Hi, our museum's exhibits workshop needs a greeter for the front door. It should be a life-size humanoid robot in blue, science-fiction police armour. It stands on one spot, notices people from 3 m away, turns to them, speaks, waves and points the way in. It doesn't walk or carry anything. A small lit sign goes at its feet. We'll build two a year, one for us and one for a partner museum, using outside firms for what we can't make. Our technicians will maintain them with hand tools. Aim for 20,000 euros a figure in parts and bought-in work.

It needs a turning waist (25° each way), a head that pans 50° each way and nods 15° up and down, two four-axis arms and closing hands. Each arm should lift 95° forward and 50° out to the side, bend 90° at the elbow and turn 70° each way at the wrist. Hanging to level should take no more than 2.5 seconds. It will greet every couple of minutes, eight hours a day, indoors.

With its arms down it gets 1.0 m of width, 0.55 m of depth and 2.1 m of height. Keep it under 90 kg so we can get it upstairs. The floor is concrete and you may drill it for M10 anchors. Power is 24 V, at most 240 W, with no mains on the figure. Visitors will lean on it, so allow for a 300 N push backwards on the chest. Children will poke it: nothing that closes in the armpit or the crook of the elbow may leave less than the 25 mm finger gap of ISO 13854. Staff must be able to stop it at the figure and from the desk, and a raised arm mustn't drop when the power goes.

# The design

**What a leaning visitor decides**

1. **Anchor the figure.** I take the push at 1,455 mm, which gives 300 N × 1.455 m = 437 N m at the floor. A free-standing figure at the limits of 90 kg and 550 mm depth resists only 883 N × 0.275 m = 243 N m, so it would tip. Four M10 anchors hold a 900 × 470 × 10 mm steel plate. The shortest front lever is 383 mm, so the two front anchors share about 1.1 kN.

2. **Put a steel skeleton inside the armour.** Load-bearing shells would need thick walls and close joints. Instead, two 40 × 40 × 3 mm posts carry the pelvis. At the lowest cover screw each sees 300 × 1.355 / 2 = 203 N m. With the hole deducted, the section modulus is about 4.2 cm³, so the stress is 48 MPa against 235 MPa for S235. Hips, knees and ankles only look like joints, because the figure never walks.

   The spine is 40 × 40 × 2 mm tube. At its foot, 300 × 0.288 = 86 N m gives about 25 MPa. The aluminium pelvis bridge, 84 × 8 mm, takes 300 × 0.377 / 2 = 57 N m of torsion towards each leg, about 34 MPa.

**Turning the body and head**

3. **Use one crossed roller bearing at the waist.** It takes weight and tipping in 15 mm of height, where two spaced bearings would need a long housing. A 3 N m gear motor drives through 17 and 85 teeth: 3 × 5 × 0.95 = 14 N m, of which 10 is used as the rating. Even 1 kg m² brought to 20°/s in 0.2 s needs only 1.7 N m. The peak mesh force is 2.8 N m / 12.75 mm / cos 20° = 234 N, so a bracket supports the pinion's far end in a 688 bearing and spares the gearhead.

4. **Drive the head directly.** A 1.5 kg head, 100 mm above its tilt axis, asks 0.5 N m at 20°. The tilt servo is rated here at 2.5 N m and the pan servo at 2 N m. Two 6004 bearings carry the head, so the pan servo only turns it.

**Arms that should stay up and mustn't pinch**

5. **Lift the arm through a worm.** I estimate 2.3 kg with its centre 0.3 m out: 6.8 N m. A 14.7 N m stall servo, used at a third of stall for all-day work, gives 4.9 N m directly and falls short. Gearing would cure that, but the arm would sink without power. A 6 N m worm motor and a 20:60 belt give 6 × 3 × 0.95 = 17 N m and hold the arm. Because a worm can't be pushed back, a clutch slips at 7 N m, or 21 N m at the shoulder: 34 N at the knuckles.

6. **Put the other arm drives in the limbs.**
   - Roll: at 60° it needs 5.9 N m. The same servo through 20:64 teeth gives 47 N m at stall and 15 N m rated.
   - Elbow: I estimate 3 N m. Through 20:40 teeth the servo gives 29 N m at stall, with 5 N m rated and a limit of 8.
   - Wrist: a 3.2 N m servo turns a hollow shaft 1:1, rated at 1 N m. The offset leaves the middle free for the hand's lead.
   - The 10 mm roll and elbow pins and the wrist shaft each have two 6900 bearings.

7. **Make the pinch points safe by room.** A torque limit alone won't do: 8 N m acting 25 mm from the elbow axis is still 320 N. So the arm is cut back at 45° above the elbow, the forearm's rim is notched, and the arm's cheeks are waisted on their inboard edges. Steel pins or dowels stop the waist, the nod and the four arm axes; the pan relies on its servo's own end stops.

8. **Close four fingers with one servo.** A servo for each finger would add six per figure, against the cost aim, for gestures that don't need them. One 2 N m servo turns a common knuckle shaft 2:1 (1 N m rated, 2 limit), and steel links curl the fingertips. A 0.18 N m micro servo moves the thumb.

**Armour for two figures a year**

9. **Sinter the shells.** Moulds for dozens of shapes can't be paid off over two sets a year. PA12 powder needs no tools and allows bosses and ribs inside. Leg walls are 3 mm and the chest's is 4 mm. Most shells split front and back and are screwed from behind, which keeps the front clean.

**Making**
- Laser-cut plate and sawn tube in S235, welded: leg and torso frames, painted after welding.
- Turned or milled 6061 aluminium: bearing housings, yokes and cheeks. Head, forearm and arm plates are laser-cut from it, and the arm plates' seats for the elbow pin and the pinion's bush are reamed.
- C45 steel: gears and most shafts. The knuckle shaft and link rod are 42CrMo4. The servo pinions' teeth are to be hardened, which the parts list doesn't call for yet.
- Folded 5052 sheet: sign and electronics tray. Laser-cut acrylic: windows.
- Bought: motors, twelve bus servos, bearings, belts, encoders, converter, 4 m presence sensor and loudspeaker. Standard units serve the cost aim.

**Leads from the desk to the fingertips**
- 24 V enters at the back of the sign. The lead runs in a duct let into the plate's underside, up the right leg, and through the waist's 30 mm bore and the spine, clear of cross screws.
- Arm leads pass through a plastic liner in each shoulder shaft. Slack lies in the upper arm, behind the elbow and behind the neck.
- 24 V and 6 V plugs don't fit each other.

**Assembly and service**
1. Bolt the welded legs to the plate, then add the bridge, waist bearing and ring gear.
2. Fit the waist drive to the torso frame and lower it on.
3. Fit shoulder drives, neck, tray and head.
4. Fit leg, pelvis and chest shells from the feet up.
5. Slide each bench-built arm onto its roll pin from the front, close its gear case behind, then add the forearm shells.
6. Fit the sign last, plug in the floor cable and set its stop button on the desk. A rear hatch opens onto the boards, and shells come off with hand tools.

**Check against the brief**
- Width, depth and height: met. The plate is 900 × 470 mm and the antenna tips stand at about 1,905 mm.
- Mass under 90 kg: expected to be met, to be weighed. My estimate by limb is 65 kg; adding up the parts gives about 74 kg.
- Waist, pan and nod: met, ±30°, ±60° and ±20°.
- Arms: met, 110° forward, 60° out, 94° at the elbow, ±80° at the wrist. Hands close. The waist, wrists and fingers move only once the arms are 10° out from the thighs.
- Hanging to level: 90° at 45°/s is 2.0 s, to be tested with acceleration.
- Greeting every couple of minutes for eight hours: to be tested for heat.
- Noticing people at 3 m: the sensor is rated for 4 m, to be tested at the door. Turning to them isn't shown: the greeting uses fixed angles, and the sensor must be specified to report direction as well as range. Speech and the lit sign: provided.
- Upkeep with hand tools: met for shells, boards and most servos, which are screwed in place. The fingers' pressed pins need a punch.
- 24 V and 240 W: I estimate 4 A, about 96 W, in the greeting, to be tested. The feed is fused at 10 A, and the supply stays off the figure.
- 300 N push: met in posts, bridge and spine. The 4 mm turntable's bending, between the spine's weld and the hub screws, has yet to be calculated. The chest panel will flex, and both front anchors sit on the sign's side, so the plate will twist under the left foot. Both are to be worked out before release, then tested; too much twist would call for another front anchor, on the left.
- 25 mm gaps: met in the crook, even with the elbow forced 3° past its programmed limit of 94°, onto its stop at 97°. The crook still has its 25 mm at 100°, but by less than 1 mm, and a stop at 103° would leave only about 21 mm. Met in the armpit of a hanging arm: the front cheek's inboard edge stays about 25.7 mm from the round shoulder cover. Waisted 2.5 mm less, it would come to about 24 mm and could catch a child's finger. The roll servo's cradle is 38 mm wide and leaves 26 mm; at 40 mm it would have nothing to spare. Crook and armpit are both to be measured on the first figure. Some narrower gaps remain beside the round joint heads, but they don't change as the arm moves. Some joint combinations bring a hand to the body, which the control program must prevent.
- Stops: met, with a button on the figure's back at 1,032 mm and another on the desk. The stop loop runs out through the floor cable to the desk, so either button opens it; with the first alone, staff couldn't stop the figure from there.
- Arm on power loss: the worm holds the forward lift. Missed in roll and elbow, which have no brakes; a resistor makes them sink at an estimated 25°/s, to be tested. They need holding brakes, unless the museum allows slow sinking, which we still have to ask.
- 20,000 euros: not costed, so to be priced before parts are ordered. Sintered shells, standard servos and one finger drive per hand serve it.

design.py (build123d, millimetres) builds the pieces and their assembly, and ends with product, the parts list, where each made piece names the folder of its shop programs. Its other words: bodies: what moves as one, the first standing still; joins: how the copies of a body hold; joints: a tree, each at 0 in the pose drawn; loops: pins that close a linkage; couples: gears, screws, belts and cables; cables: drawn only; order: each copy with the way it comes from, and how far; show: about six seconds of the product at work; stands: false if it is held, hung or bolted down; mounted: what a wall, door or bench holds; yearly: how many are made in a year; spec: the ratings, loads, sizes and flows of such a product; drives: what moves each axis; tools: tool points with their payload. Part 1 of 6:

FILE: design.py
"""Museum greeter humanoid robot: a standing animatronic figure with a turning waist, a pan and tilt head, two four-axis arms and closing hands."""

import math
from functools import cache

from build123d import *


X, Y, Z = Vector(1, 0, 0), Vector(0, 1, 0), Vector(0, 0, 1)
ADD, CUT, KEEP = Mode.ADD, Mode.SUBTRACT, Mode.INTERSECT
SIDES = (1, -1)  # the robot's left, then its right

# Standard sizes, by thread
PITCH = {2: 0.4, 3: 0.5, 4: 0.7, 5: 0.8, 6: 1, 8: 1.25, 10: 1.5}
CLEAR = {2: 2.4, 3: 3.4, 4: 4.5, 5: 5.5, 6: 6.6, 8: 9, 10: 11}
PILOT = {2.9: 2.3, 3.9: 3.1}  # for tapping screws
HEADS = {"ISO4762": {2: (3.8, 2), 3: (5.5, 3), 4: (7, 4), 5: (8.5, 5)}, "ISO7380": {3: (5.7, 1.65), 4: (7.6, 2.2), 5: (9.5, 2.75)}, "TAPPING": {2.9: (5.5, 2.4), 3.9: (7.4, 3.2)}}
SINK = 2.24  # ISO 10642 head, in diameters
INSERT_D, INSERT_L, INSERT_HOLE = 5, 8, 11  # M4 heat-set insert
BEARINGS = {"6004": (20, 27, 42, 12), "6900": (10, 13.8, 22, 6), "688": (8, 10.6, 16, 5)}  # bore, inner ring, outside, width
BALL_BEARINGS = {"Shoulder": "6004", "Neck": "6004", "Roll": "6900", "Roll pinion": "6900", "Wrist": "6900", "Elbow": "6900", "Waist pinion": "688"}
BUSH = (8, 10, 5.5, 15)  # flanged plain bush: bore, outside, length, flange
CIRCLIPS = {20: (1.2, 4, 2.6, 2, 4, 19, 3.6), 10: (1, 3.3, 1.8, 1.5, 3, 9.6, 2.4)}  # DIN 471: thickness, lugs' height, back, plier holes, lug's width, groove, gap
DRIVE_FIT, NYLON_FIT = 0.03, 0.05  # a dowel's or pin's seat is reamed so much under size
RIVET_NUTS = {4: (6, 6.9, 0.5, 10, 4.5, 4.7), 5: (7, 7.9, 0.6, 11.9, 5.5, 5.6)}  # hole, head, its height, length under it, thread, neck
EDGE = 0.4  # chamfer on turned edges
BACKLASH, SPLINE_PLAY = 0.12, 0.06

# Shells: rows are (z, width, front, back, corner)
WALL, SEAM = 3, 0.2
BOSS_D, WELL_D, WELL_FLOOR = 14, 9, 7

# Base plate and sign
BASE_X, BASE_Y, BASE_T, BASE_R = (-505, 395), (-280, 190), 10, 60
ANCHORS = [(-431, -216), (-352, -193), (-139, 150), (139, 150)]
TRUNK_HOLE, GROOVE_W, GROOVE_DEEP = 24, 20, 7
DUCT_WALL, DUCT_PLAY, DUCT_PROUD = 1.2, 0.3, 2  # a duct shuts the groove and lines the holes
TRUNKING, POST_TRUNKING_Z, SPINE_TRUNKING_Z = (10, 20, 1), (70, 955), (35, 185)  # depth, width, wall; it keeps the trunk from the screws that cross the tubes
CORD_D, FUSE_HOLDER = 8, (50, 18, 14)  # the main fuse lies at the supply's end of the floor cord
DESK_STOP_BOX, DESK_STOP_OUT = (70, 50), 80  # width and height; it stands on the desk, and is drawn beside the fuse
SOLE_WINDOW, SOLE_WINDOW_Y = (76, 40, 10), -80  # the plate is lightened under each foot
SIGN_X, SIGN_Y, SIGN_W, SIGN_H, SIGN_D, SIGN_T = -370, -130, 190, 505, 60, 1.5
SIGN_LIP, SIGN_FOOT, SIGN_PLAY = 25, 25, 0.2
SIGN_POST, SIGN_POST_IN, SIGN_POST_BOLTS, SIGN_POST_SCREW_Z = (12, 30, 50), 19, [(0, -9), (0, 9)], (10, 40)
SIGN_SCREW_Z, SIGN_SCREW_IN, SIGN_BOLTS = (40, 465), 16, [(-70, -18), (70, -18)]
SOCKET_Z, SIGN_LAMP_Z = 70, 320
SIGN_SLOT = 7
SIGN_STROKES = [(46, 462, 45, 425), (44, 412, 42, 385), (39, 372, 31, 354), (18, 346, -20, 328), (34, 330, -40, 302), (22, 304, -50, 282), (-55, 263, 10, 258), (-52, 241, 0, 239), (52, 352, 52, 304),
                (66, 350, 66, 305), (37, 296, 24, 272), (58, 288, 40, 266), (-48, 224, -52, 200), (-28, 224, -32, 196), (-8, 222, -16, 190), (-58, 182, -28, 172), (-34, 346, -48, 320)]
DIFFUSER = (160, 330, 3)
TRUNK_IN = (SIGN_X, SIGN_Y + 16)

# Legs
SPLAY, STANCE = 2.5, 140  # each leg leans in from its place on the floor
TUBE, TUBE_WALL, TORSO_WALL, TUBE_R, POST_OUTLET = 40, 3, 2, 5, 20
FLANGE_W, FLANGE_T, FLANGE_BOLTS = 90, 10, 70
PAD, PAD_BOLTS, PLATE_8 = (52, 84), (30, 60), 8
KNEE_Z, HIP_Z, HIP_DRUM_Z, PELVIS_Z = 517, 945, 1005, 1082
THIGH = [(10, 104, -58, 54, 18), (118, 124, -76, 66, 28), (250, 134, -80, 74, 32), (345, 131, -76, 72, 31), (415, 124, -66, 66, 26)]
THIGH_PANEL = [(84, 36, -69, -60, 2), (118, 56, -85, -60, 5), (250, 58, -88, -60, 5), (345, 58, -84, -60, 5), (404, 54, -73, -60, 5)]
THIGH_SCREWS, THIGH_JOINT = (70, 170, 340), THIGH[1][0]  # the shell is parted at its crease
SHIN = [(-362, 72, -36, 40, 10), (-295, 82, -42, 48, 16), (-197, 112, -56, 66, 26), (-117, 108, -56, 64, 22), (-10, 104, -56, 54, 18)]
SHIN_SCREWS = (-300, -150)
SHIN_PANEL_W, SHIN_PANEL_Z = 44, (-160, -134)
KNEE_GUARD = [(-124, 80, -74, -56, 12), (-55, 74, -86, -56, 16), (-14, 94, -63, -56, 3)]
KNEE_GUARD_SCREWS = (-100, -62)
COLLAR_D, COLLAR_W = 80, 72
FOOT_X = 136
FOOT_SIDE, FOOT_W = [(-112, 0), (-112, 68), (-46, 136), (44, 136), (72, 40), (72, 0)], 70
SOLE = [(0, 112, -112, 76, 14), (22, 112, -112, 76, 14), (38, 70, -112, 70, 4)]
FOOT_SCREW_Z = 90
TOE_SIDE = [(-212, 0), (-212, 16), (-198, 31), (-165, 40), (-150, 36), (-150, 0)]
TOE_BLOCK_SIDE = [(-148, 0), (-148, 40), (-158, 45), (-152, 54), (-113, 66), (-113, 0)]
TOE_WASHER_T, TOE_ROD_L = 1.6, 144
TOE_GROOVE, TOE_GROOVE_Y, MIDDLE_GROOVES, SIDE_GROOVES = 2, (-205, -153), (6, 2), (9, 1.2)  # two along each toe: from its middle, and deep
TOE_RODS, TOES_W, MIDDLE_TOE_W, TONGUE_W = [(-165, 20), (-130, 34)], 126, 34, 16
INSTEP = [(-128, 72), (-125, 79), (-70, 126), (-62, 119.5)]
ANKLE_COVER = [(-70, 129), (-68, 134), (-42, 144), (-42, 140)]
INSTEP_SCREW, ANKLE_SCREW, COVER_CHEEK, COVER_BOSS = (-70, 100), (-44, 120), 5, (9, 4)  # the bright screws stand out on bosses
INSTEP_LIP, INSTEP_NOTCH, INSTEP_STUD = [(-127, 74), (-126.5, 81), (-117, 89), (-115, 86)], (6, -82), (-118, 79)

# Pelvis, from the top of its bridge
PELVIS = [(-127, 64, -78, 78, 10), (-113, 80, -96, 96, 8), (-22, 96, -101, 101, 8), (34, 184, -96, 96, 8), (45, 168, -86, 86, 16)]
GIRDLE = [(-120, 284, -56, 56, 10), (-108, 284, -62, 62, 12), (-10, 284, -62, 62, 12), (8, 254, -52, 52, 12)]
HIP_BLOCK, HIP_BLOCK_X = [(-134, 70, -84, -48, 4), (-126, 82, -92, -48, 7), (-26, 82, -92, -48, 7), (-16, 70, -82, -48, 4)], 93
HIP_PANEL = [(-120, 46, -92, -90, 0.5), (-115, 56, -96, -90, 2.5), (-36, 56, -96, -90, 2.5), (-31, 46, -92, -90, 0.5)]
PELVIS_SLOTS, PELVIS_SCREW_Z = (-36, -52, -68, -84), 1040
HIP_DRUM_D, HIP_DRUM_X = 124, (54, 88)  # outward from the leg's axis
BRIDGE = (240, 84)
BUTTON_PAD, BUTTON_PAD_Y, BUTTON_PAD_T, STOP_BUTTON_Z, START_BUTTON_Z = (-112, -24), 102, 4, -50, -92  # on the back, at hand height

# Waist
RISER = ([(126, 41)], [(92, 38), (120, 3)])  # turned pieces are (diameter, length) steps outside and inside
RING_D, RING_OD, RING_B, RING_TRACK, RING_IN_PCD, RING_OUT_PCD = 55, 120, 15, 85, 65, 105  # crossed roller bearing
RING_Z, WAIST_Z = 1120, 1167
WAIST_M, WAIST_TEETH, WAIST_PINION_TEETH, RING_GEAR_T = 1.5, 85, 17, 16
WAIST_CENTRES, WAIST_MOTOR_ANGLE = WAIST_M * (WAIST_TEETH + WAIST_PINION_TEETH) / 2, -4 * 360 / WAIST_TEETH
RING_PILOT = 3  # a rim that centres the gear on the bearing's outer ring
RING_GEAR = ([(123.4, RING_PILOT), (WAIST_M * (WAIST_TEETH + 2), RING_GEAR_T)], [(RING_OD + 0.04, RING_PILOT), (92, RING_GEAR_T)])
WAIST_SHAFT, WAIST_PINION_Z = (8, 20, 15), -32  # the motor's shaft: diameter, length, flat; the pinion's foot under the turntable's top
WAIST_PINION, WAIST_PINION_BORE, WAIST_SET_Z = ([(7.98, 5), (10, 1), (WAIST_M * (WAIST_PINION_TEETH + 2), 9), (20, 9)], []), 13, 20  # its journal runs in the bracket's bearing
PINION_BRACKET = [(-10, -42), (4, -42), (13, -10), (13, 10), (4, 42), (-10, 42)]  # about the motor's axis, between the ring gear and the skirt
BRACKET_H, BRACKET_WEB, BRACKET_GAP, BRACKET_BORE, BRACKET_SCREWS, BRACKET_THREAD = 29, 6, 58, 13, [(-4, -36), (-4, 36)], 10  # it centres itself on the journal before its screws are tightened
HUB = ([(54.96, 4), (78, 28), (35.8, 3)], [(30, 35)])
PLATE_4, TURNTABLE_D, SKIRT_D, SKIRT_H = 4, 184, 191, 36
SKIRT_LIP_D, SKIRT_LIP_T = 133, 2.5  # shuts the gears in from below
SKIRT_SCREW_R, SKIRT_SCREW_ANGLES = 85, (-140, -115, -90, -65, 45, 90, 125)
MOTOR_PCD, CAN_SCREW_R, CAN_LEAD_Z = 28, 24, 90
CAN = [(0, 0), (29, 0), (29, 70), (24, 78), (24, 96), (26, 98), (26, 110), (20, 116), (0, 116)]
CORE_COLUMN, CORE_BOX, CORE_TOP = (56, 8, 73), (64, 76, 141), (110, 98, 196)  # width, depth from the axis or foot, top
CORE_SCREWS = (50, 168)
HOSE_D, HOSE_SOCKET, HOSE_R, HOSE_Y, HOSE_Z = 20, 20.35, 44, -58, 83

# Chest, from the shoulder axis
SHOULDER_Z, CHEST_W, CHEST_WALL = 1495, 322, 4
CHEST_SIDE = [(-120, -130), (-120, 42), (-60, 117), (70, 117), (120, 62), (120, -130)]
CHEST_BLOCK_X, CHEST_BLOCK_SIDE = 57, [(-106, -120), (-106, -175), (90, -175), (106, -159), (106, -120)]
CHEST_PANEL_X, CHEST_PANEL_SIDE = (52, 156), [(-120, 42), (-123, 47), (-66, 119), (-60, 117)]
CHEST_RIDGE_X, CHEST_RIDGE_SIDE = (100, 161), [(-52, 117), (-30, 131), (56, 131), (70, 117)]
THROAT = (70, 83, -56)  # width, floor, back
RED_WINDOW, ROUND_LAMP, TRIANGLE = (-110, 15, 72, 23), (-104, -17, 20), [(78, -86), (147, -86), (147, -18)]
CHEST_GROOVES, SENSOR_AT, CHEST_LEAD = (-100, -110), (128, -66), (128, 0)
HATCH, HATCH_Z, HATCH_SCREWS = (220, 160), -32, (236, 120)
CHEST_SCREWS = [(y, z) for y in (-58, 58) for z in (-117, -20)]
BEAM_Z, DECK_Z, SHOULDER_PLATE_X, MOTOR_PLATE_X = -100, 71, 153, 110
SHOULDER_PLATE = [(-68, -124), (68, -124), (68, 0), (56, 80), (-36, 80), (-68, 0), (-68, -66), (-32, -66), (-32, -110), (-68, -110)]  # the motor's pulley goes in through the notch
SHOULDER_WINDOWS = [[(-14, -44), (52, -44), (52, -72), (-14, -72)], [(-30, 45), (48, 45), (46, 62), (-24, 62)]]
MOTOR_PLATE = [(-94, -114), (-20, -114), (-20, -80), (24, -80), (24, -27), (-26, -27), (-30, -31), (-94, -31)]  # the belt passes between its top edge and the encoder's ring
DECK = [(-153, -32), (-70, -32), (-40, -82), (40, -82), (70, -32), (153, -32), (153, 54), (-153, 54)]

# Shoulder pitch and neck pan share one bearing cartridge
CARTRIDGE, CARTRIDGE_PCD, CARTRIDGE_SEAT = ([(47.9, 4), (70, 6), (50, 42)], [(42, 12), (37, 28), (42, 12)]), 60, 48
SHOULDER_SHAFT, SHOULDER_SHAFT_X = ([(20, 1.7), (19, 1.3), (20, 104), (26, 2), (48, 6), (15.96, 3)], [(11.2, 118)]), 98
SHAFT_BOLTS = [(a * 17, b * 8) for a in SIDES for b in SIDES]
SHOULDER_SPACER = ([(26, 8)], [(20.1, 8)])  # its length sets the shaft's end float at the circlip
KEY_W, KEY_H, KEY_DEEP, KEY_Z = 6, 4, 2.5, (7, 43)  # DIN 6885-3 low key
BELT_PITCH, BELT_W, BELT_TEETH, PULLEY_TEETH, PULLEY_X = 5, 15, 85, (20, 60), 145
BELT_CENTRES, BELT_ANGLE, BELT_TAKE_UP, CLUTCH_D = 107.8, 234, (4, 2), 36  # the motor slides so far in, and out
MOTOR_KEY, MOTOR_KEY_DEEP, MOTOR_KEY_Z = 3, 1.8, (8, 24)  # DIN 6885 key
LINER = (9, 11, 124)  # keeps the arm's leads off the shaft's edges
WORM_BOX, WORM_END, WORM_HOLES, WORM_CAN = (82, 58, 38), 24, [(x, y) for x in (15, -47) for y in (-22, 22)], (50, 78)
PITCH_RANGE, STOP_PAST, PITCH_STOP_R = (-20, 110), 5, 41
STOP_PIN_D, STOP_PIN_L, STOP_PIN_HOLE, WAIST_DOWEL, WAIST_DOWEL_OUT = 10, 10, 10.2, (8, 24), 10  # welded into its plate, and ground flush
READER_HOLES, ENCODER_X = [(-14, -38), (14, -38)], 101
NECK_SHAFT, NECK_Y = ([(20, 4.7), (19, 1.3), (20, 40), (20.01, 12), (26, 2), (48, 6)], [(7.2, 7), (11, 59)]), -15  # the upper bearing's seat is k5
PAN_MOUNT_SCREWS = [(x, y) for x in (-30, 30) for y in (-58, 32)]

# Servos: case length, width, ears, ear thickness, hole pitch along and across, hole, top, bottom, axis from the end, collar, its height, spline, teeth, its height, screw
LARGE = (65, 30, 82, 4, 75, 17, 4.5, 13, 35, 16.5, 18, 2, 8, 15, 6, 4)
EARLESS, EARLESS_THREAD = (*LARGE[:2], 0, 0, 53, 10, 3, *LARGE[7:]), 7  # the same servo, with four tapped holes in its back
STANDARD = (40.4, 20, 54.5, 2.5, 49.5, 10, 3.4, 10, 26.7, 10.1, 13, 1.6, 5.9, 25, 3.8, 3)  # its 4.4 ear holes are drawn with their eyelets in
MICRO = (22.8, 12.2, 32.3, 2.5, 27.8, 0, 2, 6.8, 15.9, 6.1, 11.6, 4, 4.8, 21, 3, 2)
ELBOW_M, FINE_M, PINION_TEETH, ROLL_TEETH, ELBOW_TEETH, FINGER_TEETH = 1.25, 1, 20, 64, 40, 40
LARGE_SEAT, STANDARD_SEAT = 15.5, 12.1  # from a servo's ears to the piece on its spline
ROLL_PINION = ([(FINE_M * (PINION_TEETH + 2), 9.5), (13.5, 1), (9.98, 5.8)], [(7.2, 5.5), (4.5, 10.8)])  # the arm's pinions end in a journal, which spares the servo's bearing
PINION_WASHER, PINION_WASHER_Z = (4.3, 12, 1), 16.5  # clamps the bearing on the roll pinion's journal
ELBOW_PINION = ([(14, 2.5), (ELBOW_M * (PINION_TEETH + 2), 8), (7.98, 6)], [(7.2, 5.5), (4.5, 11)])
WRIST_PINION = ([(12, 15.4), (FINE_M * (PINION_TEETH + 2), 7), (7.98, 6.5)], [(5.3, 3.3), (3.4, 25.6)])
FINGER_PINION = ([(FINE_M * (PINION_TEETH + 2), 6.5)], [(5.3, 3.3), (3.4, 3.2)])

# Shoulder and upper arm, from the roll axis
ARM_X, UPPER_ARM, FOREARM = 270, 236, 236
YOKE_ROOT, YOKE_R, YOKE_W = -57, 24, 44
YOKE_WINDOW, BALL_SCREW_X, CAP_SCREWS = (-45, 8), -51, [(-27, -10), (-27, 10)]
BALL = [(-107, 38), (-74, 43), (-45, 34)]
CAP_TOP, CAP_W, CAP_RIM, CAP_T = ((-105, 119), (42, 47)), 140, 19, 4  # the raised arm stays 25 from the cap
CAP_GUSSET_W, CAP_STUD = 128, (-88, 80)
ROLL_RANGE, ROLL_PCD, ROLL_STOP_R, ROLL_DOWEL, ROLL_GROOVE = (0, 60), 32, 22.5, (6, 16), (6.2, 5.5)  # the dowel meets the groove's ends just past the range
ROLL_GEAR = ([(2 * YOKE_R, 3), (FINE_M * (ROLL_TEETH + 2), 9), (13.5, 1)], [(10, 13)])
ARM_W, PLATE_3, CHEEK_Y, CHEEK_T, CHEEK_R, CHEEK_LOW = 64, 3, 31, 10, 28, -77
GEAR_CHEEK_Y, GEAR_CHEEK_R = YOKE_W / 2 + 13, 36
CHEEK_SCREW_Z, EAR_Z = (-54, -70), -48
CHEEK_WAIST, CHEEK_WAIST_R = (-8, -20), 6.5  # inboard, a cheek's edge runs from the arm plate's ear towards this point, and leaves room for a finger in the armpit
YOKE_BORE, YOKE_THREAD, YOKE_BOLT_DEEP, COVER_THREAD, CHEEK_BORE, CHEEK_THREAD, PIN_THREAD = 16, 15, 7.5, 8, 18, 9, 11
ARM_DEPTH, ARM_NECK, CROOK_SLANT = 41, 13, 46  # from the middle; above the elbow the arm is cut back at 45 degrees, along a line that meets its middle so far up
ARM_PLATE = [(-CHEEK_Y, -58), (-CHEEK_Y, EAR_Z), (-ARM_DEPTH, EAR_Z), (-ARM_DEPTH, CROOK_SLANT + ARM_DEPTH - UPPER_ARM), (-ARM_NECK, CROOK_SLANT + ARM_NECK - UPPER_ARM), (-ARM_NECK, -UPPER_ARM), (ARM_NECK, -UPPER_ARM),
             (ARM_NECK, CROOK_SLANT + ARM_NECK - UPPER_ARM), (ARM_DEPTH, CROOK_SLANT + ARM_DEPTH - UPPER_ARM), (ARM_DEPTH, -90), (45, -80), (45, EAR_Z), (GEAR_CHEEK_Y, EAR_Z), (GEAR_CHEEK_Y, -58)]
ROLL_CRADLE_SCREWS, ELBOW_CRADLE_SCREWS, ELBOW_CRADLE_TOP = [(-16, -68), (-16, -116)], [(-32, -139), (32, -139), (-23, -159), (23, -159)], -131
ROLL_PIN = ([(9.98, 5.5), (13.5, CHEEK_Y - YOKE_W / 2), (9.98, 62.5)], [])
ROLL_CAP = ([(13.5, 4.5), (30, 3)], [(5.5, 7.5)])
GUARD_WALL, GUARD_GAP, ROLL_GUARD_NECK, ROLL_GUARD_SCREWS, ELBOW_GUARD_SCREW = 2, 1, (38, -62), [(-13, -56), (13, -56)], 57  # cases that shut the gears in
ELBOW_RANGE, ELBOW_STOP_PAST, ELBOW_STOP_R, ELBOW_DOWEL, ELBOW_SLOT = (0, 94), 2.5, 17, (5, 16), 5.3  # the slot is too narrow for a finger
ELBOW_SPIGOT, ELBOW_EYE_R, SHIELD_R, SHIELD_T, ELBOW_BORE = 7, 23, 27, 2, 17
ELBOW_PIN = ([(ELBOW_SPIGOT - 0.02, 2.7), (9.98, ARM_W), (ELBOW_SPIGOT - 0.02, 2.7)], [])
ELBOW_SPACER = ([(13.5, 4.7)], [(10.1, 4.7)])  # 0.3 short, so that the pin's screws don't load the bearings
ELBOW_SERVO_X, ELBOW_PCD, ELBOW_R, ARM_LEAD = 3.5, 30, 19, (-10, 31)
ELBOW_GEAR = ([(ELBOW_M * (ELBOW_TEETH + 2), PLATE_8)], [(BEARINGS["6900"][2], PLATE_8)])
ELBOW_DISC = ([(2 * ELBOW_R, SHIELD_T + PLATE_8)], [(ELBOW_BORE, SHIELD_T), (BEARINGS["6900"][2], PLATE_8)])

# Forearm, from the elbow axis
FOREARM_W, FOREARM_PLATE_W = 32, 30  # between and across its plates
FOREARM_SHELL = [(0, -23), (48, -23), (48, -58), (46.5, -59), (46.5, -61), (48, -62), (48, -70), (46.5, -71), (46.5, -73), (48, -74), (48, -82), (44.5, -86), (35.5, -231), (32, -235), (0, -235)]
FOREARM_ROOM = [(0, 0), (44, 0), (44, -80), (41.5, -84), (32.6, -229), (30, -232), (17.5, -232), (17.5, -239), (0, -239)]
ELBOW_NOTCH, CROOK = [(-50, 0), (-50, -54), (-27, -48), (-14, -41), (20, -23), (50, -23), (50, 0)], (46, -56)  # the rim stays 25 from all that it swings towards
WRIST_SERVO_Z, BED_TOP, BED_STEP, BED_SCREW_Z = -126, -82, -110, -91
WRIST_BLOCK_Z, WRIST_BLOCK_H, WRIST_BLOCK_BORE, WRIST_BLOCK_SCREWS, CUFF_SCREWS = -212, 50, 16, (13, 37), [(-26, -210), (26, -210)]
WRIST_NOSE, WRIST_BUSH_DEEP = (14, 28), 9  # the block carries the pinion's bush
WRIST_SHAFT, WRIST_PCD, WRIST_FLANGE_T = ([(32, 5), (46, 4), (15, 13), (13.5, 2), (10, 65.6), (9.6, 1.1), (10, 1.5)], [(6, 92.2)]), 23, 9
WRIST_RANGE, WRIST_STOP_R, WRIST_DOWEL, WRIST_DOWEL_DEEP, WRIST_NOTCH = (-80, 80), 21, (6, 30), 11.5, 8  # the dowel meets the ends of a notch in the shaft's flange 3 degrees past the range, before the servo's own stop
WRIST_GEAR, WRIST_SET_Z, WRIST_FLAT = ([(13.5, 1.5), (FINE_M * (PINION_TEETH + 2), 7), (17, 7)], [(9, 15.5)]), 12, 4.5  # its bore is broached to a D

# Left hand, from the wrist; its palm faces -x
PALM = [(-138, 28, -47, 47, 1), (-127, 32, -47, 47, 3), (-112, 44, -47, 47, 8), (-34, 44, -47, 47, 8), (-12, 38, -20, 20, 10), (0, 38, -19, 19, 10)]
KNUCKLE_Z, FINGER_Y, FINGER_W, PHALANX, MIDDLE_L, TIP_L = -138, (-33, -7, 13, 33), 16, 55, 42, 27
KNUCKLE_BEND, MIDDLE_BEND, TIP_BEND = 25, 40, 35
HAND_BACK_X, HAND_BACK_Z, HAND_BACK_SCREWS = 10.2, (-127, -34), [(30, -50), (33, -106), (-35, -106)]
SERVO_STOP_Y, SERVO_STOP_Z = -3, -66  # a wall over the finger servo's output end and upper ear keeps its pinion in mesh
SECTOR_Y, HOOD_R, HOOD_W, HOOD_LOW = -20, 24, 9.2, -12.5  # the hood shuts the sector in
LINK_PALM, LINK_FINGER, LINK_T, LINK_W, LINK_KNEE = (6.7, -8.2), (-6, -6), 2, 4, (8, 2.6)
FINGER_PIN, PIN_PLAY, LINK_EYE_R, TIP_TONGUE = 3, 0.1, 3, 8.4
LINK_ROD = ([(FINGER_PIN, 2 * PALM[0][3])], [])
KNUCKLE_D, KNUCKLE_FLAT, KNUCKLE_FLAT_L, HUB_R, LUG_R, FINGER_SHOULDER = 8, 2.5, 31, 7, 11, 10.5
KNUCKLE_SHAFT = ([(KNUCKLE_D, 2 * PALM[0][3] + 2)], [])
THUMB_SERVO, THUMB_OPEN, THUMB_SWING, THUMB = (-8, -31, -52), 15, 70, [(28, 0, 5), (35, 0, 38), (34, 0, 66)]
THUMB_ARM, THUMB_JOURNAL, THUMB_STOP_PAST = (11, 10), (10, 20), 3  # the palm bears the thumb, and its slot's walls stop it

# Head, from the tilt axis
TILT_Z, HEAD_TURN, HEAD_SEAM_Y = 1680, 6, 10
HEAD = [(-44, 104, -66, 40, 14), (-34, 126, -80, 50, 14), (-10, 132, -86, 62, 12), (14, 140, -86, 74, 10), (60, 150, -87, 95, 14), (138, 150, -87, 95, 14), (156, 134, -79, 85, 16), (168, 100, -54, 60, 18)]
HEAD_UNDERSIDE = [(-57, -50), (-54, -41), (20, -8), (100, 24), (100, -50)]
VISOR, VISOR_Z, GRILLE, GRILLE_Z, GRILLE_SLOTS, MOUTH = (111, 32), 118, (104, 70), 59, 7, (122, -1, 9)
CHIN, CHIN_D, CHIN_W, JAW_BOSS, FOREHEAD_SEAM_Z = (-73, -22), 32, 114, (-60, -12), 147
HEAD_PLATE_X, HEAD_PLATE_T, HEAD_PLATE = 40, 4, [(-22, -22), (22, -14), (60, 40), (60, 128), (-34, 128), (-34, 20)]
HEAD_SPACERS, HEAD_SCREWS = [(-20, 88), (46, 116), (48, 48)], [(-22, 112), (-22, 62), (30, 68), (45, 92)]
ANTENNA_L, ANTENNA_OUT, ANTENNA_BACK = 135, 24, 12
TILT_HUB, TILT_PCD = ([(14, 15.5), (34, 4)], [(7.2, 5.5), (4.5, 4.5), (9, 9.5)]), 24
TILT_STUD, TILT_SERVO_X = ([(7.95, 6.6), (14, 2.4)], []), 5
TILT_RANGE, TILT_STOP_PAST, TILT_STOP_R, TILT_DOWEL = (-20, 20), 1, 56, (6, 20)

# Boards: length, width and holes
BOARD_T, BOARD_HOLE, LAMP_HOLES = 1.6, 3.2, [(-45, 0), (45, 0)]
LAMP_BOARD = (100, 20, LAMP_HOLES)
CONTROLLER = (190, 86, [(a * x, b * y) for x, y in ((90, 38), (0, 26)) for a in SIDES[:1 + bool(x)] for b in SIDES])
SERVO_BOARD = (90, 56, [(a * 40, b * 23) for a in SIDES for b in SIDES])
TRAY_W, TRAY_Y, TRAY_LOW, TRAY_T, TRAY_BOLT_X = 210, 62.5, -112, 2, 70
CONTROLLER_Z, SERVO_BOARD_AT, CONVERTER_AT, CONVERTER_PITCH = 24, [(-59, -54), (59, -54)], (-46, -8), 88
GROMMET_Z, GROMMET_HOLE, GROMMET_FLANGE, LAMP_PLUG = -58, 25, 2, (34, -10)
CONTROLLER_PLUGS = {"supply": (0, -35), "stop": (16, -35), "sign lamp": (27, -35), "red lamp": (38, -35), "round lamp": (49, -35), "visor lamp": (60, -35), "converter": (76, -34), "servo supply": (-76, -34),
                    "left pitch motor": (-86, 22), "waist motor": (-86, -10), "right pitch motor": (86, 22), "left pitch encoder": (-72, 36), "waist encoder": (-58, 36), "right pitch encoder": (-44, 36),
                    "sensor": (-28, 36), "bus 24 V": (-4, 36), "bus 6 V": (22, 36), "speaker": (70, 36)}
SERVO_BOARDS, SERVO_OUTPUTS = {"24 V": "Servo board", "6 V": "Hand servo board"}, 4  # alike in outline, but no plug of one fits the other
SERVO_PLUGS = {"supply": (-22, -19), "bus": (-37, 12), **{k: (16 * (k - 1.5), 15) for k in range(SERVO_OUTPUTS)}}


# ---------------------------------------------------------------- features
def frame(origin, z=Z, x=None):
    return Location(Plane(tuple(origin), x_dir=x and tuple(x), z_dir=tuple(z)))


def polar(r, angle):
    return r * math.cos(math.radians(angle)), r * math.sin(math.radians(angle))


def circle_of(pcd, count, start=0):
    return [polar(pcd / 2, start + k * 360 / count) for k in range(count)]


def corners_of(w, h):
    return sorted({(a * w / 2, b * h / 2) for a in SIDES for b in SIDES})


def leg_x(z):
    return STANCE - z * math.tan(math.radians(SPLAY))


def block(xs, ys, zs, mode=ADD):
    """A box between two values on each axis; a single number is a size about the middle."""
    spans = [sorted(s) if isinstance(s, tuple) else (-s / 2, s / 2) for s in (xs, ys, zs)]
    with Locations(tuple((a + b) / 2 for a, b in spans)):
        Box(*(b - a for a, b in spans), mode=mode)


def rod(start, way, d, length, mode=ADD):
    with Locations(frame(start, way)):
        Cylinder(d / 2, length, align=(Align.CENTER, Align.CENTER, Align.MIN), mode=mode)


def bore(start, way, d, length):
    rod(start, way, d, length, CUT)


def cone(start, way, d0, d1, length, mode=ADD):
    with Locations(frame(start, way)):
        Cone(d0 / 2, d1 / 2, length, align=(Align.CENTER, Align.CENTER, Align.MIN), mode=mode)


def holes(points, d, depth):
    """Through a plate that lies on z = 0."""
    with Locations(*points):
        Cylinder(d / 2, 2 * depth + 2, mode=CUT)


def countersunk(start, way, m, length):
    bore(start, way, CLEAR[m], length)
    cone(start, way, SINK * m, m, (SINK - 1) * m / 2, CUT)


def drilled(start, way, d, depth):
    """A blind hole that ends in the drill's point."""
    bore(start, way, d, depth)
    cone(Vector(start) + way * depth, way, d, 0, 0.3 * d, CUT)


def tap_drill(m, depth):
    return round(m - PITCH[m], 1), depth + 3 * PITCH[m]


def tapped(start, way, m, depth):
    drilled(start, way, *tap_drill(m, depth))
    bore(start, way, m, depth)


def prism(plane, points, span, mode=ADD, r=0, inset=0):
    """An outline on the plane, drawn out between two offsets; a single number is a length about the plane."""
    low, high = sorted(span) if isinstance(span, tuple) else (-span / 2, span / 2)
    with BuildSketch(plane.offset(low)) as outline:
        Polygon(*points, align=None)
        if inset:
            offset(amount=-inset, kind=Kind.INTERSECTION)
        if r:
            fillet(outline.vertices(), r)
    extrude(outline.sketch, high - low, dir=plane.z_dir, mode=mode)


def arc_outline(centre, r, start, end, width):
    """A slot round the centre between two angles."""
    with BuildSketch() as slot:
        SlotArc(Edge.make_three_point_arc(*(Vector(centre) + Vector(polar(r, a)) for a in (start, (start + end) / 2, end))), width)
    return slot.sketch


def arc_slot(centre, r, start, end, width, span):
    extrude(Pos(0, 0, span[0]) * arc_outline(centre, r, start, end, width), span[1] - span[0], dir=Z, mode=CUT)


def faceted(rows, mode=ADD, wall=0, x=0):
    """Flat facets through eight-sided sections; with a wall, the room inside them."""
    if wall:
        def between(a, b, z):
            return tuple(u + (v - u) * (z - a[0]) / (b[0] - a[0]) for u, v in zip(a, b))

        def thick(k, i, share):
            slopes = [share * (b[i] - a[i]) / (b[0] - a[0]) for a, b in zip(rows[max(k - 1, 0):], rows[max(k - 1, 0) + 1:k + 2])]
            return wall * math.hypot(1, max(map(abs, slopes)))

        rows = [between(rows[0], rows[1], rows[0][0] + wall), *rows[1:-1], between(rows[-2], rows[-1], rows[-1][0] - wall)]
        rows = [(z, w - 2 * thick(k, 1, 0.5), front + thick(k, 2, 1), back - thick(k, 3, 1), max(c - wall / 2, 1)) for k, (z, w, front, back, c) in enumerate(rows)]
    rims = [[(x + s * (w / 2 - dx), y, z) for s, dx, y in ((1, c, front), (1, 0, front + c), (1, 0, back - c), (1, c, back), (-1, c, back), (-1, 0, back - c), (-1, 0, front + c), (-1, c, front))] for z, w, front, back, c in rows]
    loft([Face(Wire.make_polygon(rim)) for rim in rims], ruled=True, mode=mode)


def spun(points, mode=ADD):
    """An outline of (radius, z) turned about z."""
    with BuildSketch(Plane.XZ) as outline:
        Polygon(*points, align=None)
    revolve(outline.sketch, Axis.Z, mode=mode)


def length_of(steps):
    return sum(length for _, length in steps[0])


def contour(steps, inside=False):
    """(radius, z) along a stepped shaft or bore, with its outward edges chamfered; the walls of narrow grooves stay square."""
    points, z, sign = [], 0, -1 if inside else 1
    for k, (d, length) in enumerate(steps):
        for j, at, way in ((k - 1, z, 1), (k + 1, z + length, -1)):
            drop = sign * (d - steps[j][0]) / 2 * (not inside or d > 12) if 0 <= j < len(steps) else 9
            pair = [(d / 2 - sign * EDGE, at), (d / 2, at + way * EDGE)] if drop > 2 * EDGE else [(d / 2, at)]
            points += pair[::way]
        z += length
    return points


def turned(steps):
    outside, inside = steps
    spun(contour(outside) + (contour(inside, True)[::-1] if inside else [(0, length_of(steps)), (0, 0)]))


def gear_outline(m, teeth):
    """An involute spur gear of 20 degrees, with a tooth on +x."""
    pitch_r = m * teeth / 2
    base_r, root_r, tip_r = pitch_r * math.cos(math.radians(20)), pitch_r - 1.25 * m, pitch_r + m

    def half(r):
        lead = math.acos(min(base_r / r, 1))
        return math.degrees((math.pi * m - 2 * BACKLASH) / 4 / pitch_r + math.tan(math.radians(20)) - math.radians(20) - math.tan(lead) + lead)

    edges, low = [], max(base_r, root_r)
    for k in range(teeth):
        angle, after = k * 360 / teeth, (k + 1) * 360 / teeth
        for s in SIDES:
            edges.append(Edge.make_three_point_arc(*(polar(r, angle + s * half(r)) for r in (low, (low + tip_r) / 2, tip_r))))
            if low > root_r:
                edges.append(Edge.make_line(polar(root_r, angle + s * half(low)), polar(low, angle + s * half(low))))
        edges.append(Edge.make_three_point_arc(*(polar(tip_r, angle + s * half(tip_r)) for s in (-1, 0, 1))))
        edges.append(Edge.make_three_point_arc(*(polar(root_r, a) for a in (angle + half(low), (angle + after) / 2, after - half(low)))))
    return Face(Wire(edges))


def cut_teeth(m, teeth, z0, z1):
    gaps = Face(Wire.make_circle(m * (teeth / 2 + 2))) - gear_outline(m, teeth)
    extrude(Pos(0, 0, z0) * gaps, z1 - z0, dir=Z, mode=CUT)


def toothed(steps):
    """Where the widest step of a turned blank starts and ends."""
    k = steps[0].index(max(steps[0]))
    start = sum(length for _, length in steps[0][:k])
    return start, start + steps[0][k][1]


def spline_outline(servo, play=0):
    d, teeth = servo[12:14]
    return [polar((d - k % 2 * d / 10 + play) / 2, k * 180 / teeth) for k in range(2 * teeth)]


def servo_holes(servo):
    return [(x + servo[9] - servo[0] / 2, y) for x, y in corners_of(*servo[4:6])]


def servo_seat(place, servo, screw, way=-1):
    """The window for a servo's case, and pilot holes under its ears (or over them, way = 1)."""
    length, width, top, bottom, end = servo[0], servo[1], servo[7], servo[8], servo[9]
    with Locations(place * Pos(end - length / 2, 0, (top - bottom) / 2)):
        Box(length + 0.6, width + 0.6, top + bottom + 0.6, mode=CUT)
    for x, y in servo_holes(servo):
        bore((place * Pos(x, y, 0)).position, Plane(place).z_dir * way, PILOT[screw], 16)


def flange(start, out, span, height, t):
    """A sheet's edge bent up by 90 degrees at a radius of one thickness; the flat ends at start, the middle of that edge."""
    plane = Plane(start, x_dir=out, z_dir=out.cross(Z))
    with BuildSketch(plane) as bend:
        with Locations((0, 2 * t)):
            Circle(2 * t)
            Circle(t, mode=CUT)
            Rectangle(2 * t, 2 * t, align=(Align.MIN, Align.MAX), mode=KEEP)
        with Locations((t, 2 * t)):
            Rectangle(t, height - 2 * t, align=(Align.MIN, Align.MIN))
    extrude(bend.sketch, span / 2, both=True)


def keep_half(side, at=0):
    """The front (-1) or back (1) of a shell."""
    block(1000, (at + side * SEAM, side * 500), 2000, KEEP)


def clamp_hole(x, z, side, seat=TUBE / 2):
    """Half shells are drawn onto their tube by a screw from behind, which ends in an insert in the front half"""
    if side < 0:
        bore((x, -seat, z), -Y, INSERT_D, INSERT_HOLE)
    else:
        bore((x, 0, z), Y, CLEAR[4], 200)
        bore((x, seat + WELL_FLOOR, z), Y, WELL_D, 200)


# ---------------------------------------------------------------- base and sign
FOOT_BOLTS = [(s * leg_x(BASE_T + FLANGE_T) + x, y) for s in SIDES for x, y in corners_of(FLANGE_BOLTS, FLANGE_BOLTS)]
TRUNK_OUT = (-leg_x(BASE_T + FLANGE_T), 0)
TRUNK_TURN = (TRUNK_OUT[0] - 80, 0)
SIGN_BOLTS_AT = [(SIGN_X + x, SIGN_Y + SIGN_D + y) for x, y in SIGN_BOLTS]
SIGN_POSTS = [(SIGN_X + s * ((SIGN_W - SIGN_POST[0]) / 2 - SIGN_T), SIGN_Y + SIGN_POST_IN) for s in SIDES]
SIGN_POST_BOLTS_AT = [(x + u, y + v) for x, y in SIGN_POSTS for u, v in SIGN_POST_BOLTS]


def trunk_way(width):
    """From the sign to the right foot, under the plate"""
    with BuildSketch() as way:
        for end in (TRUNK_IN, TRUNK_OUT):
            SlotCenterPoint((Vector(end) + Vector(TRUNK_TURN)) / 2, TRUNK_TURN, width)
    return way.sketch


@cache
def make_base_plate():
    with BuildPart() as plate:
        prism(Plane.XY, [(BASE_X[i], BASE_Y[j]) for i, j in ((0, 0), (1, 0), (1, 1), (0, 1))], (0, BASE_T), r=BASE_R)
        holes(ANCHORS, CLEAR[10], BASE_T)
        holes([TRUNK_IN, TRUNK_OUT], TRUNK_HOLE, BASE_T)
        holes(SIGN_BOLTS_AT + SIGN_POST_BOLTS_AT, 5, BASE_T)
        for x, y in FOOT_BOLTS:
            countersunk((x, y, 0), Z, 10, BASE_T)
        extrude(trunk_way(GROOVE_W), GROOVE_DEEP, mode=CUT)
        with BuildSketch():
            with Locations(*((s * FOOT_X, SOLE_WINDOW_Y) for s in SIDES)):
                RectangleRounded(*SOLE_WINDOW)
        extrude(amount=BASE_T, mode=CUT)
    return plate.part


@cache
def make_trunk_duct():
    width, collar = GROOVE_W - 2 * DUCT_PLAY, TRUNK_HOLE - 2 * DUCT_PLAY
    with BuildPart() as duct:
        extrude(trunk_way(width), GROOVE_DEEP)
        for at, top in ((TRUNK_IN, BASE_T), (TRUNK_OUT, BASE_T + FLANGE_T)):
            rod((*at, 0), Z, collar, top + DUCT_PROUD)
            bore((*at, DUCT_WALL), Z, collar - 2 * DUCT_WALL, top + DUCT_PROUD)
        extrude(Pos(0, 0, DUCT_WALL) * trunk_way(width - 2 * DUCT_WALL), GROOVE_DEEP - DUCT_WALL, mode=CUT)
    return duct.part


@cache
def make_sign_face():
    bend = 2 * SIGN_T
    with BuildPart() as face:
        block(SIGN_W - 2 * bend, (0, SIGN_H - bend), (0, SIGN_T))
        for s in SIDES:
            flange((s * (SIGN_W / 2 - bend), (SIGN_H - bend) / 2, 0), X * s, SIGN_H - bend, SIGN_D, SIGN_T)
        flange((0, SIGN_H - bend, 0), Y, SIGN_W - 2 * bend - 2, SIGN_D, SIGN_T)
        with BuildSketch():  # the light shines through a figure of slots
            for u0, v0, u1, v1 in SIGN_STROKES:
                SlotCenterPoint((-(u0 + u1) / 2, (v0 + v1) / 2), (-u1, v1), SIGN_SLOT)
        extrude(amount=SIGN_T, mode=CUT)
        for v in SIGN_SCREW_Z:
            bore((-SIGN_W, v, SIGN_D - SIGN_SCREW_IN), X, CLEAR[4], 2 * SIGN_W)
        for v in SIGN_POST_SCREW_Z:
            bore((-SIGN_W, v, SIGN_POST_IN), X, CLEAR[4], 2 * SIGN_W)
    return face.part


@cache
def make_sign_post():  # the sign's sides are screwed to these, and bear a knock at its top
    thick, wide, high = SIGN_POST
    with BuildPart() as post:
        block(thick, wide, (0, high))
        holes(SIGN_POST_BOLTS, CLEAR[5], high)
        for z in SIGN_POST_SCREW_Z:
            bore((-thick / 2, 0, z), X, 4, thick)
    return post.part


@cache
def make_sign_back():
    bend, width, top = 2 * SIGN_T, SIGN_W - 2 * (SIGN_T + SIGN_PLAY), SIGN_H - SIGN_T - 1
    with BuildPart() as back:
        block(width - 2 * bend, (bend, top), (0, SIGN_T))
        for s in SIDES:
            flange((s * (width / 2 - bend), (top + bend + 1) / 2, 0), X * s, top - bend - 1, SIGN_LIP, SIGN_T)
        flange((0, bend, 0), -Y, width - 2 * bend - 2, SIGN_FOOT, SIGN_T)
        holes([(0, SOCKET_Z)], 20.2, SIGN_T)  # GX20 socket
        holes([(0, SIGN_LAMP_Z + u) for u, _ in LAMP_HOLES], 4.2, SIGN_T)
        with BuildSketch():  # vents, which also throw light on the wall and floor
            with Locations((0, SIGN_LAMP_Z)), GridLocations(110, 30, 2, 8):
                SlotOverall(50, 8)
        extrude(amount=SIGN_T, mode=CUT)
        for v in SIGN_SCREW_Z:
            bore((-SIGN_W, v, SIGN_SCREW_IN), X, PILOT[3.9], 2 * SIGN_W)
        for x, y in SIGN_BOLTS:
            bore((x, 0, -y), Y, CLEAR[5], SIGN_T)
    return back.part


@cache
def make_sign_diffuser():
    with BuildPart() as pane:
        prism(Plane.XY, [(a * DIFFUSER[0] / 2, b * DIFFUSER[1] / 2) for a, b in ((-1, -1), (1, -1), (1, 1), (-1, 1))], (0, DIFFUSER[2]), r=5)
    return pane.part


# ---------------------------------------------------------------- feet and leg shells
def toe_grooves(x, deep):
    with BuildPart() as grooves:
        for s in SIDES:
            prism(Plane.YZ, TOE_SIDE, (s * x - TOE_GROOVE / 2, s * x + TOE_GROOVE / 2))
        prism(Plane.YZ, TOE_SIDE, 100, CUT, inset=deep)
        block(100, (TOE_GROOVE_Y[0], 0), (-1, 3), CUT)
        block(100, (TOE_GROOVE_Y[1], 0), (-1, 60), CUT)
    return grooves.part


def foot_half(side):
    with BuildPart() as foot:
        prism(Plane.YZ, FOOT_SIDE, FOOT_W)
        faceted(SOLE)
        with BuildPart(mode=CUT):
            prism(Plane.YZ, FOOT_SIDE, FOOT_W - 2 * WALL, inset=WALL)
            block(FLANGE_W + 9, FLANGE_W + 4, (0, 17))
            block(TUBE + 16, TUBE + 12, (0, 150))
            rod((0, side * TUBE / 2, FOOT_SCREW_Z), Y * side, BOSS_D, 100, CUT)
            for s in SIDES:
                for y, z in (INSTEP_SCREW, ANKLE_SCREW):
                    rod((s * FOOT_W / 2, y, z), -X * s, 12, INSERT_HOLE + 2, CUT)
        keep_half(side)
        clamp_hole(0, FOOT_SCREW_Z, side)
        if side < 0:
            block(TONGUE_W, (TOE_SIDE[-1][0], FOOT_SIDE[0][0]), (0, 44))
            prism(Plane.YZ, TOE_SIDE, MIDDLE_TOE_W)
            add(toe_grooves(*MIDDLE_GROOVES), mode=CUT)
            for s in SIDES:
                for y, z in (INSTEP_SCREW, ANKLE_SCREW):
                    bore((s * FOOT_W / 2, y, z), -X * s, INSERT_D, INSERT_HOLE)
            for y, z in TOE_RODS:
                bore((-TOES_W / 2, y, z), X, 8.4, TOES_W)
    return foot.part


@cache
def make_foot():
    return foot_half(-1)


@cache
def make_heel():
    return foot_half(1)


def toe_piece(outline, width, pivot):
    with BuildPart() as toe:
        prism(Plane.YZ, outline, width, r=2)
        with BuildPart(mode=CUT):  # hollow from below
            prism(Plane.YZ, [(y, z or -10) for y, z in outline], width - 2 * WALL, inset=WALL)
            rod((-width / 2, *pivot), X, BOSS_D, width, CUT)
        bore((-width / 2, *pivot), X, 8.4, width)
        if outline is TOE_SIDE:
            add(toe_grooves(*SIDE_GROOVES), mode=CUT)
    return toe.part


@cache
def make_toe():
    return toe_piece(TOE_SIDE, (TOES_W - MIDDLE_TOE_W) / 2, TOE_RODS[0])


@cache
def make_toe_block():
    return toe_piece(TOE_BLOCK_SIDE, (TOES_W - TONGUE_W) / 2, TOE_RODS[1])


COVER_SCREW_X = FOOT_W / 2 + COVER_CHEEK + COVER_BOSS[1]


def foot_cover(outline, widths, screw, cheek):
    """A plate over the foot's slope, with a cheek at each side."""
    with BuildPart() as cover:
        prism(Plane.YZ, outline, widths[0])
        if outline is INSTEP:
            prism(Plane.YZ, INSTEP_LIP, widths[0])
            block(INSTEP_NOTCH[0], (INSTEP_NOTCH[1], 0), (0, 200), CUT)
        prism(Plane.XY, [(s * w / 2, y) for s, w, y in ((1, widths[0], outline[0][0]), (1, widths[1], outline[2][0]), (1, widths[1], 0), (-1, widths[1], 0), (-1, widths[1], outline[2][0]), (-1, widths[0], outline[0][0]))], 400, KEEP)
        prism(Plane.YZ, cheek, FOOT_W + 2 * COVER_CHEEK)
        rod((-COVER_SCREW_X, *screw), X, COVER_BOSS[0], 2 * COVER_SCREW_X)
        if outline is INSTEP:
            rod((-widths[0] / 2 - 1, *INSTEP_STUD), X, 7, widths[0] + 2)
        prism(Plane.YZ, FOOT_SIDE, FOOT_W + 0.2, CUT)
        bore((-50, *screw), X, CLEAR[4], 100)
    return cover.part


@cache
def make_instep():
    return foot_cover(INSTEP, (102, FOOT_W + 2 * COVER_CHEEK), INSTEP_SCREW, [(-108, 87), (-68, 123), (-60, 104), (-62, 92), (-74, 86)])

@cache
def make_ankle_cover():
    return foot_cover(ANKLE_COVER, (FOOT_W + 2 * COVER_CHEEK - 2,) * 2, ANKLE_SCREW, [(-66, 131), (-42, 141), (-35, 122), (-38, 112), (-50, 112)])


def leg_shell(rows, screws, side, panel=None, span=(-400, 450)):
    with BuildPart() as shell:
        faceted(rows)
        if panel:
            faceted(panel)
        with BuildPart(mode=CUT):
            faceted(rows, wall=WALL)
            if panel:
                faceted([(z, w - 2 * WALL, front + WALL, back, c) for z, w, front, back, c in panel[1:-1]])
            for z in screws:  # a rib and a boss at each screw
                block(200, 300, (z - WALL / 2, z + WALL / 2), CUT)
                rod((0, -150, z), Y, BOSS_D, 300, CUT)
            block(TUBE + 0.6, TUBE, 900)
            for z in (0, HIP_Z - KNEE_Z):
                rod((-COLLAR_W / 2 - 1, 0, z), X, COLLAR_D + 2, COLLAR_W + 2)
        keep_half(side)
        block(200, 300, span, KEEP)
        for z in screws:
            clamp_hole(0, z, side)
        if rows is SHIN and side < 0:
            for z in KNEE_GUARD_SCREWS:
                bore((0, 0, z), -Y, CLEAR[4], 100)
            with BuildPart(mode=CUT):  # a panel line under the knee guard
                block(SHIN_PANEL_W, (-60, KNEE_GUARD[0][3] + 1), SHIN_PANEL_Z)
                block(SHIN_PANEL_W - 5, 200, (SHIN_PANEL_Z[0], SHIN_PANEL_Z[1] - 2.5), CUT)
    return shell.part


@cache
def make_thigh_front():
    return leg_shell(THIGH, THIGH_SCREWS, -1, THIGH_PANEL, (THIGH_JOINT + SEAM, 450))


@cache
def make_lower_thigh_front():
    return leg_shell(THIGH, THIGH_SCREWS, -1, THIGH_PANEL, (0, THIGH_JOINT - SEAM))


@cache
def make_lower_thigh_back():
    return leg_shell(THIGH, THIGH_SCREWS, 1, span=(0, THIGH_JOINT - SEAM))


@cache
def make_thigh_back():
    return leg_shell(THIGH, THIGH_SCREWS, 1, span=(THIGH_JOINT + SEAM, 450))


@cache
def make_shin_front():
    return leg_shell(SHIN, SHIN_SCREWS, -1)


@cache
def make_shin_back():
    return leg_shell(SHIN, SHIN_SCREWS, 1)


@cache
def make_knee_guard():
    back = KNEE_GUARD[0][3]
    with BuildPart() as guard:
        faceted([(z, w, front, back + 30, c) for z, w, front, _, c in KNEE_GUARD])
        block(200, (back, 0), 400, CUT)
        for s in SIDES:
            block((s * 8, s * 22), (back - 14, back), (-112, -50), CUT)
        for z in KNEE_GUARD_SCREWS:
            bore((0, back, z), -Y, PILOT[3.9], 12)
    return guard.part


@cache
def make_joint_collar():
    with BuildPart() as collar:
        rod((-COLLAR_W / 2, 0, 0), X, COLLAR_D, COLLAR_W)
        chamfer(collar.edges().filter_by(GeomType.CIRCLE), 3)
        block(TUBE + 0.6, (-TUBE / 2, COLLAR_D), 2 * COLLAR_D, CUT)
        for s in SIDES:
            bore((s * COLLAR_W / 2, 0, 0), -X * s, COLLAR_D - 16, 11)
        clamp_hole(0, 0, -1)
    return collar.part


# ---------------------------------------------------------------- pelvis and waist covers
def pelvis_half(side):
    screw_x, screw_z = leg_x(PELVIS_SCREW_Z), PELVIS_SCREW_Z - PELVIS_Z

    def facing(rows):
        return rows if side < 0 else [(z, w, -back, -front, c) for z, w, front, back, c in rows]

    with BuildPart() as pelvis:
        faceted(PELVIS)
        faceted(GIRDLE)
        for s in SIDES:
            faceted(facing(HIP_BLOCK), x=s * HIP_BLOCK_X)
            faceted(facing(HIP_PANEL), x=s * HIP_BLOCK_X)
        with BuildPart(mode=CUT):
            faceted(PELVIS, wall=WALL)
            faceted(GIRDLE, wall=WALL)
            for s in SIDES:
                faceted(facing(HIP_BLOCK), wall=WALL, x=s * HIP_BLOCK_X)
                block((s * 66, s * 122), (0, side * 70), (-106, -30))
                rod((s * screw_x, side * TUBE / 2, screw_z), Y * side, BOSS_D + 4, 100, CUT)
                block((s * (leg_x(HIP_Z) - COLLAR_W / 2 - 3), s * (leg_x(HIP_Z) + COLLAR_W / 2 + 2)), COLLAR_D + 2, (-140, -110))
                rod((s * 120, 0, HIP_DRUM_Z - PELVIS_Z + 2), X * s, 36, 40)
            rod((0, 0, 20), Z, RISER[0][0][0] + 4, 40)
        keep_half(side)
        for s in SIDES:
            clamp_hole(s * screw_x, screw_z, side)
        if side < 0:
            for z in PELVIS_SLOTS:
                block(40, (-110, -90), (z - 2, z + 2), CUT)
        else:
            block(50, (BUTTON_PAD_Y - 8, BUTTON_PAD_Y), BUTTON_PAD)
            block(42, (80, BUTTON_PAD_Y - BUTTON_PAD_T), (BUTTON_PAD[0] + 4, BUTTON_PAD[1] - 4), CUT)
            bore((0, BUTTON_PAD_Y, STOP_BUTTON_Z), -Y, 22.5, BUTTON_PAD_T)  # 22 mm stop button
            bore((0, BUTTON_PAD_Y, START_BUTTON_Z), -Y, 16.4, BUTTON_PAD_T)  # 16 mm start button
    return pelvis.part


@cache
def make_pelvis_front():
    return pelvis_half(-1)


@cache
def make_pelvis_back():
    return pelvis_half(1)


@cache
def make_hip_drum():
    (inner, outer), r = HIP_DRUM_X, HIP_DRUM_D / 2
    with BuildPart() as drum:
        faceted([(z, 2 * (r - less), less - r, r - less, 0.55 * (r - less)) for z, less in ((inner, 0), (outer - 6, 0), (outer, 7))])
        with BuildPart(mode=CUT):
            faceted([(z, 2 * (r - WALL), WALL - r, r - WALL, 0.55 * (r - WALL)) for z in (inner, outer - 7)])
        rod((0, 0, TUBE / 2), Z, 30, outer - TUBE / 2)
        bore((0, 0, 0), Z, CLEAR[5], outer)
        bore((0, 0, TUBE / 2), Z, 9, RIVET_NUTS[5][2])  # over the rivet nut's head
        bore((0, 0, TUBE / 2 + WELL_FLOOR), Z, 14, outer)
        bore((0, 0, outer - 2), Z, 64, 2)
    return drum.part


@cache
def make_waist_skirt():
    with BuildPart() as skirt:
        spun([(TURNTABLE_D / 2 + 0.4, 0), (SKIRT_D / 2 - 1, 0), (SKIRT_D / 2, -1), (SKIRT_D / 2, -SKIRT_H), (SKIRT_LIP_D / 2, -SKIRT_H), (SKIRT_LIP_D / 2, SKIRT_LIP_T - SKIRT_H),
              (TURNTABLE_D / 2 + 0.4, SKIRT_LIP_T - SKIRT_H)])
        for angle in SKIRT_SCREW_ANGLES:
            with Locations(Rot(0, 0, angle)):
                block((SKIRT_SCREW_R - 6, TURNTABLE_D / 2 + 1), 12, (-PLATE_4 - 14, -PLATE_4))
            bore((*polar(SKIRT_SCREW_R, angle), -PLATE_4), -Z, PILOT[3.9], 12)
    return skirt.part


@cache
def make_motor_can():
    with BuildPart() as can:
        spun(CAN)
        with BuildPart(mode=CUT):
            spun([(0, 0), (26, 0), (26, 69), (21, 77), (21, 108), (17, 113), (0, 113)])
            for s in SIDES:
                rod((0, s * CAN_SCREW_R, 0), Z, 9, 14, CUT)
        for s in SIDES:
            bore((0, s * CAN_SCREW_R, 0), Z, PILOT[3.9], 12)
        bore((0, 0, CAN_LEAD_Z), X, 7, 30)  # the lead's way out
    return can.part


def core_half(side):
    (column_w, foot, waist), (box_w, box_d, box_top), (top_w, top_d, top) = CORE_COLUMN, CORE_BOX, CORE_TOP
    bodies = [[(foot, column_w, -44, 44, 8), (waist + 6, column_w, -44, 44, 8)], [(waist, box_w, -box_d, box_d, 3), (box_top + 6, box_w, -box_d, box_d, 3)],
              [(box_top, top_w - 6, 8 - top_d, top_d - 8, 8), (box_top + 6, top_w, -top_d, top_d, 10), (top, top_w, -top_d, top_d, 10)]]
    with BuildPart() as core:
        for rows in bodies:
            faceted(rows)
        block((-8, 26), (-72, -40), (HOSE_Z - HOSE_R - 15, HOSE_Z - HOSE_R + 15))  # the hose's lower socket
        with BuildPart(mode=CUT):
            for rows in bodies:
                faceted(rows, wall=WALL)
            for z in CORE_SCREWS:
                rod((0, -150, z), Y, BOSS_D, 300, CUT)
            block(TUBE + 0.6, TUBE, 500)
            block(top_w - 2 * WALL, 2 * top_d - 30, (top - 6, top))
        keep_half(side)
        block(top_w + 2, (side * (top_d - 1), side * top_d), (box_top + 14, box_top + 17), CUT)
        for z in CORE_SCREWS:
            clamp_hole(0, z, side)
        if side < 0:
            bore((-box_w / 2, HOSE_Y, HOSE_Z + HOSE_R), X, HOSE_SOCKET, 12)
            bore((-8, HOSE_Y, HOSE_Z - HOSE_R), X, HOSE_SOCKET, 10)
    return core.part


@cache
def make_waist_core_front():
    return core_half(-1)


@cache
def make_waist_core_back():
    return core_half(1)


# ---------------------------------------------------------------- chest and shoulder covers
CHEST_FRONT, CHEST_BACK, CHEST_FLOOR = CHEST_SIDE[0][0], CHEST_SIDE[-1][0], CHEST_SIDE[0][1]
CHEST_LAMPS, LAMP_STAND = [(-105, RED_WINDOW[1]), (-105, ROUND_LAMP[1])], 12
CHEST_LAMP_HOLES = [(x + u, z) for x, z in CHEST_LAMPS for u, _ in LAMP_HOLES]
SENSOR_HOLES = [(SENSOR_AT[0], SENSOR_AT[1] + z) for z in (-28, 38)]
SENSOR_NOSE, SENSOR_STAND = 12, 4  # its nose looks through a hole in the pane, which would blind it
